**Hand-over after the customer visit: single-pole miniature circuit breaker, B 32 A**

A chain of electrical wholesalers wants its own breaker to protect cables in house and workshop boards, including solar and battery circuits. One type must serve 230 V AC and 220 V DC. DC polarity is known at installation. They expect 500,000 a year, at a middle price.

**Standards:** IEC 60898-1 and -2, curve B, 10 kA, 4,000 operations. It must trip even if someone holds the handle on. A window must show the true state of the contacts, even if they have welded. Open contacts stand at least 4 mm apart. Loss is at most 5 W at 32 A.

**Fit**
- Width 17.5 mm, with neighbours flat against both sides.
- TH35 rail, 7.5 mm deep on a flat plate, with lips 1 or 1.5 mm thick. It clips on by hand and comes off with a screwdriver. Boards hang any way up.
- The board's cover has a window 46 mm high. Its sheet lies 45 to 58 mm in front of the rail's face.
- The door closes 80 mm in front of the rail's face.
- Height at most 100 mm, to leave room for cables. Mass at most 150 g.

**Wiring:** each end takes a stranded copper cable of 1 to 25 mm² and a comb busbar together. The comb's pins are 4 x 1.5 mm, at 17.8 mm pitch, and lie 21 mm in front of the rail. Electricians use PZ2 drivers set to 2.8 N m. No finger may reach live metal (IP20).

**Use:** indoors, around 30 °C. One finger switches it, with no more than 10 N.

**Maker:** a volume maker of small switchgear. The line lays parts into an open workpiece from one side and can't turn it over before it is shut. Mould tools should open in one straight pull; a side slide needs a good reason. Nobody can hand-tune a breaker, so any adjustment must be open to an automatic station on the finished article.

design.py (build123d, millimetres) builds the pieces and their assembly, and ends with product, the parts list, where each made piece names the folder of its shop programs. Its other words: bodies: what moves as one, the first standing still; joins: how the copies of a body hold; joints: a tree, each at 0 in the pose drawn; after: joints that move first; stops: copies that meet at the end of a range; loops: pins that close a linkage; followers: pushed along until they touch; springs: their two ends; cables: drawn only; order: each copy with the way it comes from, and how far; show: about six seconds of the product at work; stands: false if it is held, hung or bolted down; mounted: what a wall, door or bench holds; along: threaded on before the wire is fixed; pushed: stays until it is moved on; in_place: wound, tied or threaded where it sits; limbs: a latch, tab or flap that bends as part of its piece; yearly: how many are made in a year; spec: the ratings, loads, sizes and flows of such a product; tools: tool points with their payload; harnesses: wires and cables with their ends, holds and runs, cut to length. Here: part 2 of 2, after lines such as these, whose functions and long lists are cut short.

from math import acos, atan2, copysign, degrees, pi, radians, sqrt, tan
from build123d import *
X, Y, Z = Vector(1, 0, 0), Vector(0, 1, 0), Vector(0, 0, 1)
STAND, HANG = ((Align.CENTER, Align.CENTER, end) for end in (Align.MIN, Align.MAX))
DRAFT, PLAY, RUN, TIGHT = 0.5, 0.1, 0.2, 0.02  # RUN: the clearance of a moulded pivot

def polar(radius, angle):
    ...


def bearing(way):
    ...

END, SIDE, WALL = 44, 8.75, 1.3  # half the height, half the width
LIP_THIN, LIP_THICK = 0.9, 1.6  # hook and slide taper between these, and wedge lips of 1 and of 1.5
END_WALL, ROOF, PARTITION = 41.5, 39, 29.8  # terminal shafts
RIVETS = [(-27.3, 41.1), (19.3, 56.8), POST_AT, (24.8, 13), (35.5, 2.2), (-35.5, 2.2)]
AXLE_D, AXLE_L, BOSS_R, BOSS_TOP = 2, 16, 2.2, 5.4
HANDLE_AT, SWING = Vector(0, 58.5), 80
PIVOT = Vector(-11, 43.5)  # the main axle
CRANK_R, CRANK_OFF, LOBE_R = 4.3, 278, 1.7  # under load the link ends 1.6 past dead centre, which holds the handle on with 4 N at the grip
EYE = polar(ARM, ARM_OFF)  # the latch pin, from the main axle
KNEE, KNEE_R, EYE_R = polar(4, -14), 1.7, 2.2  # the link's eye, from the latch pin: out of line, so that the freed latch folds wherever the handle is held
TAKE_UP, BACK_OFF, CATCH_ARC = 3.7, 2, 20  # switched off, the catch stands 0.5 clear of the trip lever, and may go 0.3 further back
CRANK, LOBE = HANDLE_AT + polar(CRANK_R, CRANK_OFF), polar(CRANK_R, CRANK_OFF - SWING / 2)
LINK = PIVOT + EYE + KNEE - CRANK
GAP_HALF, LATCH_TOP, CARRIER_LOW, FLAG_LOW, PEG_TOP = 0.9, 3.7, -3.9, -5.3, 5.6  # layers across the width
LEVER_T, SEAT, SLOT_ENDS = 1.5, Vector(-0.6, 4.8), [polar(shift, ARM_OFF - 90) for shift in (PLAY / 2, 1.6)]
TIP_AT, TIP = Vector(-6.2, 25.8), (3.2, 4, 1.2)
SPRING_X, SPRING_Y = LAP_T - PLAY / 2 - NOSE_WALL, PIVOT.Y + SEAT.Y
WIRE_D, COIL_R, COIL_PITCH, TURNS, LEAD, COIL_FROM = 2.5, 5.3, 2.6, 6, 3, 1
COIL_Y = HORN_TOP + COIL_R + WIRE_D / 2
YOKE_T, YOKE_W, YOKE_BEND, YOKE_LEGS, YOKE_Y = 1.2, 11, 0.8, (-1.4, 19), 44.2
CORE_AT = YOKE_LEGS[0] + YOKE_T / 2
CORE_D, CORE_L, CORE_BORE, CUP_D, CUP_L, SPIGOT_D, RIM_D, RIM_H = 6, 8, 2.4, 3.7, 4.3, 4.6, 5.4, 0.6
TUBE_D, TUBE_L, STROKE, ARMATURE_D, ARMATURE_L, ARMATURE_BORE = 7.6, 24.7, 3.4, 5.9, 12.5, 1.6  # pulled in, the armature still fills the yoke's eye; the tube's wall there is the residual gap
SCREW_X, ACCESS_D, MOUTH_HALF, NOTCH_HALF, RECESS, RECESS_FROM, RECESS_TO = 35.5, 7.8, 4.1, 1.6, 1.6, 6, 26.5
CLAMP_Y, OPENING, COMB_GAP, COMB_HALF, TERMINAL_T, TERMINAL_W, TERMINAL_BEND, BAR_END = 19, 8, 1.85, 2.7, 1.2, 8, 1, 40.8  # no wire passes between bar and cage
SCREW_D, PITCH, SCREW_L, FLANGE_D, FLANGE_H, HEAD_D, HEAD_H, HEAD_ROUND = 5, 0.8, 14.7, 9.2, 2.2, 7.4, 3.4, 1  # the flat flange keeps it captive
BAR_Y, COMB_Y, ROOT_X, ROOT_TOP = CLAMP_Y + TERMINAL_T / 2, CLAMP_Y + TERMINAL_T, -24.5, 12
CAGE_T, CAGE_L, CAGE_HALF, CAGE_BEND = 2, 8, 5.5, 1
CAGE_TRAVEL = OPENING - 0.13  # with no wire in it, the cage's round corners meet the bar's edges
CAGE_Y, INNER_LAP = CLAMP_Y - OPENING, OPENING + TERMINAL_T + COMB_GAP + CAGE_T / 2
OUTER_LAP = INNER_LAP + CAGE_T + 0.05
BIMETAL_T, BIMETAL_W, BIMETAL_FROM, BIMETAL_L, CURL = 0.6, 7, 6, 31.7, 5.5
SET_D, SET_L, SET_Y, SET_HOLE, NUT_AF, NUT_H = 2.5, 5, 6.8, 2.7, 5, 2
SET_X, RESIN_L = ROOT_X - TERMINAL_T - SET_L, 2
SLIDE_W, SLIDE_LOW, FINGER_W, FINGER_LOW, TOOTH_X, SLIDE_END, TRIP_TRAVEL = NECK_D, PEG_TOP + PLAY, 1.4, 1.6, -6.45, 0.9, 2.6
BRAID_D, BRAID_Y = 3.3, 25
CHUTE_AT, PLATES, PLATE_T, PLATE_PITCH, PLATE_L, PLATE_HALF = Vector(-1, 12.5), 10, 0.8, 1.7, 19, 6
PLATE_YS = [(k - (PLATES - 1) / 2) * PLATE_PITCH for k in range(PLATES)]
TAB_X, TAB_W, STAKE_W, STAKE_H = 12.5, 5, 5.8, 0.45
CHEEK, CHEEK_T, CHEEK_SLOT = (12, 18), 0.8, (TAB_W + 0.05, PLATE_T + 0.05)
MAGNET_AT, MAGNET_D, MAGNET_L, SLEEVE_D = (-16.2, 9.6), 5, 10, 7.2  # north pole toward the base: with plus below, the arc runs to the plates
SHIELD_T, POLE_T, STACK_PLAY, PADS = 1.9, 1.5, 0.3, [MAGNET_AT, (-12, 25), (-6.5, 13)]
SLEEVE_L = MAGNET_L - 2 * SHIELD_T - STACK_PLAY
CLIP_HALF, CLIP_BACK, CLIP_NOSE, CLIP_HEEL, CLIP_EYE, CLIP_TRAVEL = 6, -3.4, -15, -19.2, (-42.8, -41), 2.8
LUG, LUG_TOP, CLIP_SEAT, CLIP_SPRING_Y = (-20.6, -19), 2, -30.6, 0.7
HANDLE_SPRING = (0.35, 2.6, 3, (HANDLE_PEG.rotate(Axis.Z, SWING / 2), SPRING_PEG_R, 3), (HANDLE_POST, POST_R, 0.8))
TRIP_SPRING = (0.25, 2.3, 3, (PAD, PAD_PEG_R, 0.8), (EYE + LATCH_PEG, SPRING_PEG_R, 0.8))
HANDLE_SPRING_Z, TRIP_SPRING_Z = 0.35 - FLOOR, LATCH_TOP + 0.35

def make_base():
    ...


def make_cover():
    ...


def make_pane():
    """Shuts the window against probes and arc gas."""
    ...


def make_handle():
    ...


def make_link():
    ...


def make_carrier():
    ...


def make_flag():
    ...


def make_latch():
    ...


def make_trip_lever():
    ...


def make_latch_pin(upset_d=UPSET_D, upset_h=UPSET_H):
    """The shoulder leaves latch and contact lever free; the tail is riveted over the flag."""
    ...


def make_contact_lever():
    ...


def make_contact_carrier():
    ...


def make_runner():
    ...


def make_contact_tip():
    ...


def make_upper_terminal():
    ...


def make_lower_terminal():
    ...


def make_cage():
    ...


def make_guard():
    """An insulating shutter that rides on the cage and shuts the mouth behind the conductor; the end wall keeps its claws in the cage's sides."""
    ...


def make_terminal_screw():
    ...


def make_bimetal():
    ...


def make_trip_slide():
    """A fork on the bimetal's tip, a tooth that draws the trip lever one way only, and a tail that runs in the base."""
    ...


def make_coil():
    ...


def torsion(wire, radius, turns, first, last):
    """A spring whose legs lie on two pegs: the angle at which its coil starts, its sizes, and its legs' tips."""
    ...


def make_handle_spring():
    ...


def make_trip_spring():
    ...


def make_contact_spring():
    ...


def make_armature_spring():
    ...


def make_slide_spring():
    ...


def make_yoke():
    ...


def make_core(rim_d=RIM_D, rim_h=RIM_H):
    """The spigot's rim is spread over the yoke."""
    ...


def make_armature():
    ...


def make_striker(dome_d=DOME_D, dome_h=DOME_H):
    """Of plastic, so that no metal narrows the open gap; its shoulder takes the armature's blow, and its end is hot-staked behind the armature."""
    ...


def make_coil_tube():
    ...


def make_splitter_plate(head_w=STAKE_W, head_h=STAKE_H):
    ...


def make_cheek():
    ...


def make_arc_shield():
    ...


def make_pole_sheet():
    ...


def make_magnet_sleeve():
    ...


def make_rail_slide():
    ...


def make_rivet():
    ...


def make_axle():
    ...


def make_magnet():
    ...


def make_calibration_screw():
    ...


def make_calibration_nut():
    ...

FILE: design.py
def make_seal():
    """Resin locks the calibration screw once the strip is set, and shuts the way to it."""
    with BuildPart() as part:
        Cylinder(SET_HOLE / 2, RESIN_L, align=HANG)
    return part.part


UPRIGHT = Plane((0, 0, END), x_dir=Z, z_dir=X).location


def place(at=(0, 0), z=0, turn=0):
    return UPRIGHT * Pos(Vector(at) + Z * z) * Rot(0, 0, turn)


def along(way, x, y, x_dir=Z):
    """The place of a piece whose own Z lies along way."""
    return UPRIGHT * Plane((x, y), x_dir=x_dir, z_dir=way).location


if __name__ == "__main__":
    axle, rivet, cage, guard, screw = make_axle(), make_rivet(), make_cage(), make_guard(), make_terminal_screw()
    plate, cheek, shield, pole = make_splitter_plate(), make_cheek(), make_arc_shield(), make_pole_sheet()
    assembly = Compound(children=[
        place() * make_base(),  # Base-1
        place() * make_cover(),  # Cover-1
        place() * make_pane(),  # Pane-1
        *[place(at) * rivet for at in RIVETS],  # Rivet
        *[place(at, -AXLE_L / 2) * axle for at in (HANDLE_AT, PIVOT)],  # Axle
        place(HANDLE_AT, 0, SWING / 2) * make_handle(),  # Handle-1
        place(HANDLE_AT, HANDLE_SPRING_Z, torsion(*HANDLE_SPRING)[0]) * make_handle_spring(),  # Handle spring-1
        place(CRANK, 0, bearing(LINK)) * make_link(),  # Link-1
        place(PIVOT, -GAP_HALF) * make_carrier(),  # Carrier-1
        place(PIVOT, FLAG_LOW) * make_flag(),  # Flag-1
        place(PIVOT + EYE, GAP_HALF) * make_latch(),  # Latch-1
        place(PIVOT + EYE, LATCH_TOP + PLAY) * make_latch_pin(),  # Latch pin-1
        place(PIVOT, GAP_HALF) * make_trip_lever(),  # Trip lever-1
        place(PIVOT, TRIP_SPRING_Z, torsion(*TRIP_SPRING)[0]) * make_trip_spring(),  # Trip spring-1
        place(PIVOT) * make_contact_lever(),  # Contact lever-1
        along(X, SPRING_X, SPRING_Y) * make_contact_spring(),  # Contact spring-1
        place() * make_contact_carrier(),  # Contact carrier-1
        along(-X, TIP_AT.X, TIP_AT.Y, Y) * make_contact_tip(),  # Contact tip-1
        place() * make_yoke(),  # Yoke-1
        along(X, COIL_FROM, COIL_Y, -Y) * make_coil(),  # Coil-1
        along(X, CORE_AT, COIL_Y) * make_coil_tube(),  # Coil tube-1
        along(X, CORE_AT, COIL_Y) * make_core(),  # Core-1
        along(X, CORE_AT + CORE_L + STROKE, COIL_Y) * make_armature(),  # Armature-1
        along(-X, CORE_AT - YOKE_T - RIM_H, COIL_Y) * make_striker(),  # Striker-1
        along(X, CORE_AT + CORE_L - CUP_L, COIL_Y) * make_armature_spring(),  # Armature spring-1
        place() * make_upper_terminal(),  # Upper terminal-1
        place() * make_lower_terminal(),  # Lower terminal-1
        *[along(way * Z, way * SCREW_X, CAGE_Y, way * X) * cage for way in (1, -1)],  # Cage
        *[along(way * Z, way * SCREW_X, CAGE_Y, way * X) * guard for way in (1, -1)],  # Guard
        *[along(Y, way * SCREW_X, COMB_Y + COMB_GAP + SCREW_L) * screw for way in (1, -1)],  # Terminal screw
        along(X, ROOT_X, BIMETAL_FROM, Y) * make_bimetal(),  # Bimetal-1
        along(-X, SET_X, SET_Y) * make_calibration_screw(),  # Calibration screw-1
        along(X, -PARTITION - 2 * TIGHT, SET_Y) * make_calibration_nut(),  # Calibration nut-1
        along(X, SET_X, SET_Y) * make_seal(),  # Seal-1
        along(-Y, 0, COIL_Y, X) * make_trip_slide(),  # Trip slide-1
        place() * make_runner(),  # Runner-1
        *[along(Y, CHUTE_AT.X, CHUTE_AT.Y + y, X) * plate for y in PLATE_YS],  # Splitter plate
        *[place(CHUTE_AT + X * TAB_X, z) * cheek for z in (-PLATE_HALF - CHEEK_T, PLATE_HALF)],  # Cheek
        *[place(z=z) * shield for z in (-MAGNET_L / 2, MAGNET_L / 2 - SHIELD_T)],  # Arc shield
        *[place(z=z) * pole for z in (-MAGNET_L / 2 - POLE_T, MAGNET_L / 2)],  # Pole sheet
        place(MAGNET_AT, -MAGNET_L / 2) * make_magnet(),  # Magnet-1
        place(MAGNET_AT, -SLEEVE_L / 2) * make_magnet_sleeve(),  # Magnet sleeve-1
        place() * make_rail_slide(),  # Rail slide-1
        along(X, CLIP_SEAT, CLIP_SPRING_Y) * make_slide_spring(),  # Slide spring-1
    ])

GREY, CREAM, BROWN, ZINC = "#d3d7d4 plastic", "#e9e3cd plastic", "#6b5138 plastic", "zinc steel"
MADE = {
    ("PA6-GF30 V0", GREY): ["Base", "Cover"], ("PA6-GF30 V0", "#2f3232 plastic"): ["Handle", "Guard"], ("PA6 V0", CREAM): ["Coil tube"], ("PC V0", "clear"): ["Pane"],
    ("PBT-GF30 V0", "#c0281e plastic"): ["Carrier"], ("PBT-GF30 V0", "#23603a plastic"): ["Flag"], ("PBT-GF30 V0", CREAM): ["Trip lever"],
    ("PPS-GF40", BROWN): ["Latch", "Trip slide", "Striker"], ("acetal (POM)", "#3a3c3c plastic"): ["Rail slide"],
    ("vulcanised fibre", "#a8402f plastic"): ["Cheek"], ("ceramic steatite", "white ceramic"): ["Arc shield", "Magnet sleeve"],
    ("copper ETP", "copper"): ["Coil", "Contact carrier"], ("copper ETP", "silver"): ["Contact lever"], ("copper ETP", "tin"): ["Upper terminal", "Lower terminal"],
    ("silver contact AgSnO2", "silver"): ["Contact tip"],
    ("brass C260", "brass"): ["Rivet"], ("cast epoxy", "#a8402f plastic"): ["Seal"],
    ("bimetal strip steel", "stainless steel"): ["Bimetal"],  # two bonded nickel-iron alloys, TB1577: 0.78 ohm mm2/m, specific deflection 15.5e-6/K
    ("steel DC01", ZINC): ["Cage", "Pole sheet"], ("steel DC01", "copper"): ["Runner", "Yoke"], ("steel DC01", "nickel"): ["Splitter plate"],
    ("cold-heading steel C10C", ZINC): ["Latch pin", "Core", "Armature"], ("bolt steel 23MnB4", ZINC): ["Terminal screw"],
    ("stainless steel 304", "stainless steel"): ["Link"], ("stainless spring steel 301", "stainless steel"): ["Handle spring", "Trip spring"],
    ("spring steel", "steel"): ["Contact spring", "Armature spring", "Slide spring"],
}
pieces = {name: {"folder": name.lower().replace(" ", "_"), "material": material, "finish": finish} for (material, finish), names in MADE.items() for name in names}
# The magnet is a neodymium grade for 150 C, listed by its size alone
pieces |= {"Axle": {"bought": f"ISO2338 {AXLE_D}x{AXLE_L}"}, "Magnet": {"bought": f"MAGNET {MAGNET_D}x{MAGNET_L}"},
           "Calibration screw": {"bought": f"ISO4026 M{SET_D}x{SET_L}"}, "Calibration nut": {"bought": f"ISO4032 M{SET_D}"}}
for name in ("Rivet", "Splitter plate", "Core", "Latch pin", "Striker"):
    pieces[name]["set"] = True
pieces["Terminal screw"]["threads"] = [{"male": True, "d": SCREW_D, "pitch": PITCH, "from": [0, 0, -PITCH], "to": [0, 0, -SCREW_L]}]
pieces["Cage"]["threads"] = [{"male": False, "d": SCREW_D, "pitch": PITCH, "from": [0, OUTER_LAP + CAGE_T / 2, 0], "to": [0, INNER_LAP - CAGE_T / 2, 0]}]

RIGHT, LEFT, UP, DOWN, FORWARD, REARWARD = [1, 0, 0], [-1, 0, 0], [0, 0, 1], [0, 0, -1], [0, -1, 0], [0, 1, 0]
PLATE_NAMES, RIVET_NAMES = [f"Splitter plate-{k + 1}" for k in range(PLATES)], [f"Rivet-{k + 1}" for k in range(len(RIVETS))]
FOLDS_AT, FREES = 38, 2.4  # a turn of the handle at which the freed latch is folded right down; a stroke that has freed it
HANDLE_TIPS, TRIP_TIPS = torsion(*HANDLE_SPRING)[2], torsion(*TRIP_SPRING)[2]


def spot(at, z=0):
    return list(place(at, z).position)


def fold(turn):
    """How far the freed latch gives way, with the handle at this turn and the carrier on its stop."""
    span = HANDLE_AT + polar(CRANK_R, CRANK_OFF - turn) - PIVOT - EYE
    return bearing(KNEE) - bearing(span) + degrees(acos((span.length ** 2 + KNEE.length ** 2 - LINK.length ** 2) / (2 * span.length * KNEE.length)))


def hinge(name, on, at, axis, **more):
    return {"name": name, "type": "hinge", "on": on, "moves": name, "at": spot(at), "axis": axis, **more}


def slide(name, at, axis, travel):
    return {"name": name, "type": "slide", "on": "case", "moves": name, "at": spot(at), "axis": axis, "range": [0, travel]}


def put(*copies, way=RIGHT, travel=20):
    return {"put": list(copies), "from": way, "travel": travel}


def clamp_steps(k, out):
    return [put(f"Cage-{k}", way=out), put(f"Guard-{k}", way=out), put(f"Terminal screw-{k}", way=FORWARD)]


def trip(cause, frees, ends, seconds):
    """Switched on; the cause frees the latch, the contacts open and the handle falls back; the latch catches again."""
    moves = [({"handle": SWING, "latch": TAKE_UP}, 1.2), ({cause: frees}, seconds), ({"handle": FOLDS_AT, "latch": fold(FOLDS_AT)}, 0.3),
             ({cause: ends}, 0.1), ({cause: 0}, 0.4), ({"handle": 0, "latch": 0}, 0.4)]
    return [{"move": move, "seconds": time} for move, time in moves]


product = {
    "name": "Single-pole miniature circuit breaker B32, AC and DC",
    "yearly": 500000,
    "pieces": pieces,
    "bodies": {"case": ["Base-1"], "handle": ["Handle-1"], "link": ["Link-1"], "carrier": ["Carrier-1", "Flag-1", "Latch pin-1"], "latch": ["Latch-1"],
               "release": ["Trip lever-1"], "contact": ["Contact lever-1"], "armature": ["Armature-1", "Striker-1"], "trip slide": ["Trip slide-1"],
               "rail slide": ["Rail slide-1"], "upper cage": ["Cage-1", "Guard-1"], "lower cage": ["Cage-2", "Guard-2"],
               "upper screw": ["Terminal screw-1"], "lower screw": ["Terminal screw-2"]},
    "joins": [*[[name, half, "stake"] for name in RIVET_NAMES for half in ("Base-1", "Cover-1")],
              *[[name, f"Cheek-{k}", "stake"] for name in PLATE_NAMES for k in (1, 2)], ["Core-1", "Yoke-1", "stake"],
              ["Latch pin-1", "Carrier-1", "press"], ["Latch pin-1", "Flag-1", "stake"], ["Striker-1", "Armature-1", "stake"],
              ["Axle-1", "Base-1", "press"], ["Axle-2", "Base-1", "press"], *[["Seal-1", name, "glue"] for name in ("Base-1", "Cover-1", "Calibration screw-1")],
              ["Contact tip-1", "Contact carrier-1", "solder"], ["Yoke-1", "Contact carrier-1", "solder"], ["Bimetal-1", "Lower terminal-1", "solder"],
              # Spot-welded between electrodes, through the strips' thin plating
              ["Coil-1", "Contact carrier-1", "weld"], ["Coil-1", "Upper terminal-1", "weld"], ["Runner-1", "Bimetal-1", "weld"],
              ["Magnet-1", "Pole sheet-1", "magnet"], ["Magnet-1", "Pole sheet-2", "magnet"]],
    "joints": [hinge("handle", "case", HANDLE_AT, LEFT, range=[0, SWING], after={"latch": 0}),  # the latch takes up its gap as the handle starts
               hinge("link", "handle", CRANK, RIGHT), hinge("carrier", "case", PIVOT, RIGHT),
               hinge("latch", "carrier", PIVOT + EYE, LEFT, range=[-BACK_OFF, fold(FOLDS_AT)], after={"handle": FOLDS_AT, "armature": FREES}, holds_by=["Latch-1", "Trip lever-1"]),
               hinge("release", "carrier", PIVOT, LEFT, range=[0, 22]), hinge("contact", "carrier", PIVOT + EYE, LEFT, range=[0, 9]),
               slide("armature", (CORE_AT, COIL_Y), DOWN, STROKE), slide("trip slide", (ROOT_X, COIL_Y), DOWN, TRIP_TRAVEL),
               slide("rail slide", (LUG[0], -LIP_THIN), DOWN, CLIP_TRAVEL),
               *[joint for end, way in (("upper", 1), ("lower", -1)) for joint in (
                   slide(f"{end} cage", (way * SCREW_X, CLAMP_Y), FORWARD, CAGE_TRAVEL),
                   hinge(f"{end} screw", f"{end} cage", (way * SCREW_X, ROOF), REARWARD, type="screw", pitch=PITCH, range=[0, 360 * (COMB_GAP + CAGE_TRAVEL) / PITCH]))]],
    "loops": [{"between": ["link", "latch"], "at": spot(CRANK + LINK), "axis": RIGHT},
              {"between": ["trip slide", "heat"], "type": "slot", "at": spot((ROOT_X + BIMETAL_T / 2, COIL_Y), 2.5), "axis": RIGHT, "along": FORWARD}],
    "limbs": [{"name": "heat", "of": "Bimetal-1", "box": [[ROOT_TOP - BIMETAL_FROM, -BIMETAL_W, -1], [BIMETAL_L + 1, BIMETAL_W, 1]],
               "at": spot((ROOT_X + BIMETAL_T / 2, ROOT_TOP)), "axis": RIGHT, "range": [0, CURL]}],
    "followers": [{"joint": "release", "between": ["Trip lever-1", "Latch-1", "Striker-1", "Trip slide-1"], "toward": -1},
                  {"joint": "contact", "between": ["Contact lever-1", "Contact tip-1", "Striker-1"], "toward": -1},
                  # Once the screw's tip is down on the bar, the thread draws the cage up; its flange, back on the roof, drives the cage open
                  *[{"joint": f"{end} cage", "between": [f"Terminal screw-{k}", f"{end.title()} terminal-1", "Base-1"], "pushed": True} for k, end in ((1, "upper"), (2, "lower"))]],
    "stops": [{"joint": joint, "at": at, "between": between} for joint, ends, between in (
        ("handle", (0, SWING), ["Handle-1", "Base-1"]), ("carrier", (0,), ["Carrier-1", "Base-1"]), ("latch", (-BACK_OFF,), ["Latch-1", "Carrier-1"]),
        ("armature", (0,), ["Striker-1", "Core-1"]), ("armature", (STROKE,), ["Armature-1", "Core-1"]), ("rail slide", (0, CLIP_TRAVEL), ["Rail slide-1", "Base-1"])) for at in ends],
    "springs": [{"copy": "Contact spring-1", "from": ["case", spot((SPRING_X, SPRING_Y))], "to": ["contact", spot(PIVOT + SEAT)]},
                {"copy": "Armature spring-1", "from": ["case", spot((CORE_AT + CORE_L - CUP_L, COIL_Y))], "to": ["armature", spot((CORE_AT + CORE_L + STROKE, COIL_Y))]},
                {"copy": "Slide spring-1", "from": ["case", spot((CLIP_SEAT, CLIP_SPRING_Y))], "to": ["rail slide", spot((LUG[0], CLIP_SPRING_Y))]},
                {"copy": "Handle spring-1", "from": ["handle", spot(HANDLE_AT + HANDLE_TIPS[0], HANDLE_SPRING_Z)], "to": ["case", spot(HANDLE_AT + HANDLE_TIPS[1], HANDLE_SPRING_Z)]},
                {"copy": "Trip spring-1", "from": ["release", spot(PIVOT + TRIP_TIPS[0], TRIP_SPRING_Z)], "to": ["latch", spot(PIVOT + TRIP_TIPS[1], TRIP_SPRING_Z)]}],
    "harnesses": [{"name": "Braid", "after": "@mechanism",
                   "ends": {"strip": {"on": "heat", "by": "weld", "at": spot((ROOT_X + BIMETAL_T + BRAID_D / 2 + 0.05, BRAID_Y), -1.8), "out": [0, -0.98, 0.17]},
                            "lever": {"on": "Contact lever-1", "by": "weld", "at": spot(PIVOT + polar(4.1, 255), -(LEVER_T + BRAID_D) / 2 - 0.05), "out": [0, 0.64, -0.77]}},
                   "runs": [["strip", 16.6, "lever"]],
                   "cables": [{"kind": "bare fine-stranded copper pigtail 6 mm2", "d": BRAID_D, "from": "strip", "to": "lever", "amps": 32}]}],
    "order": [put("Base-1"), put("Axle-1", "Axle-2"), put("Pole sheet-1"), put("Arc shield-1"),
              {"group": "adjuster", "steps": [put("Calibration nut-1"), put("Calibration screw-1", way=DOWN)]}, put("@adjuster"),
              {"group": "thermal unit", "steps": [put("Lower terminal-1"), put("Bimetal-1", way=UP), put("Runner-1", way=UP), *clamp_steps(2, DOWN)]},
              put("@thermal unit"),
              {"group": "magnetic unit", "steps": [put("Contact carrier-1"), put("Contact tip-1", way=DOWN), put("Yoke-1", way=FORWARD), put("Coil-1"), put("Upper terminal-1", way=UP),
                                                   *[{"put": [f"{name}-1"], "path": [[0, 0, out], [20, 0, 0]]} for name, out in (("Core", 24), ("Coil tube", 22), ("Armature spring", 22), ("Armature", 15))],
                                                   put("Striker-1", way=DOWN), *clamp_steps(1, UP)]},
              put("@magnetic unit"),
              {"group": "chute", "steps": [put("Cheek-1"), put(*PLATE_NAMES), put("Cheek-2")]}, put("@chute"), put("Magnet sleeve-1"), put("Magnet-1"),
              {"group": "mechanism", "steps": [put("Carrier-1"), put("Contact lever-1"), put("Latch-1"), put("Latch pin-1"), put("Flag-1", way=LEFT)]}, put("@mechanism"),
              *[put(f"{name}-1") for name in ("Contact spring", "Trip lever", "Trip spring", "Handle spring", "Handle", "Link", "Trip slide", "Rail slide", "Slide spring")],
              put("Pane-1"), put("Arc shield-2"), put("Pole sheet-2"), put("Cover-1"), put(*RIVET_NAMES), {"put": ["Seal-1"], "in_place": "poured"}],
    "show": trip("heat", CURL - 0.5, CURL, 1) + trip("armature", FREES, STROKE, 0.2),
    "stands": False, "mounted": ["Base-1", "Cover-1"],
    "spec": {"size": [2 * END, None, 2 * SIDE], "grams": 125, "volts": 230, "amps": 32, "hz": 50, "ka": 10, "bil_kv": 4, "watts_lost": 3.85, "ip": 20,
             "mates": [["Rail slide-1", "DIN foot", spot((0, 0), -CLIP_HALF / 2), FORWARD],
                       *[[f"Cage-{k}", "comb terminal", spot((way * END, COMB_Y + COMB_GAP / 2)), out] for k, way, out in ((1, 1, UP), (2, -1, DOWN))]],
             "swap": {"pull": FORWARD, "grip": "Base-1", "release": "rail slide", "live": False, "tools": True},  # it is swung off its upper hook
             "work": [{"drive": "handle", "by": "finger", "out": "carrier", "travel": 20, "newtons": 150}],
             "loads": [{"joint": f"{end} screw", "newton_metres": 2.8} for end in ("upper", "lower")]},
}
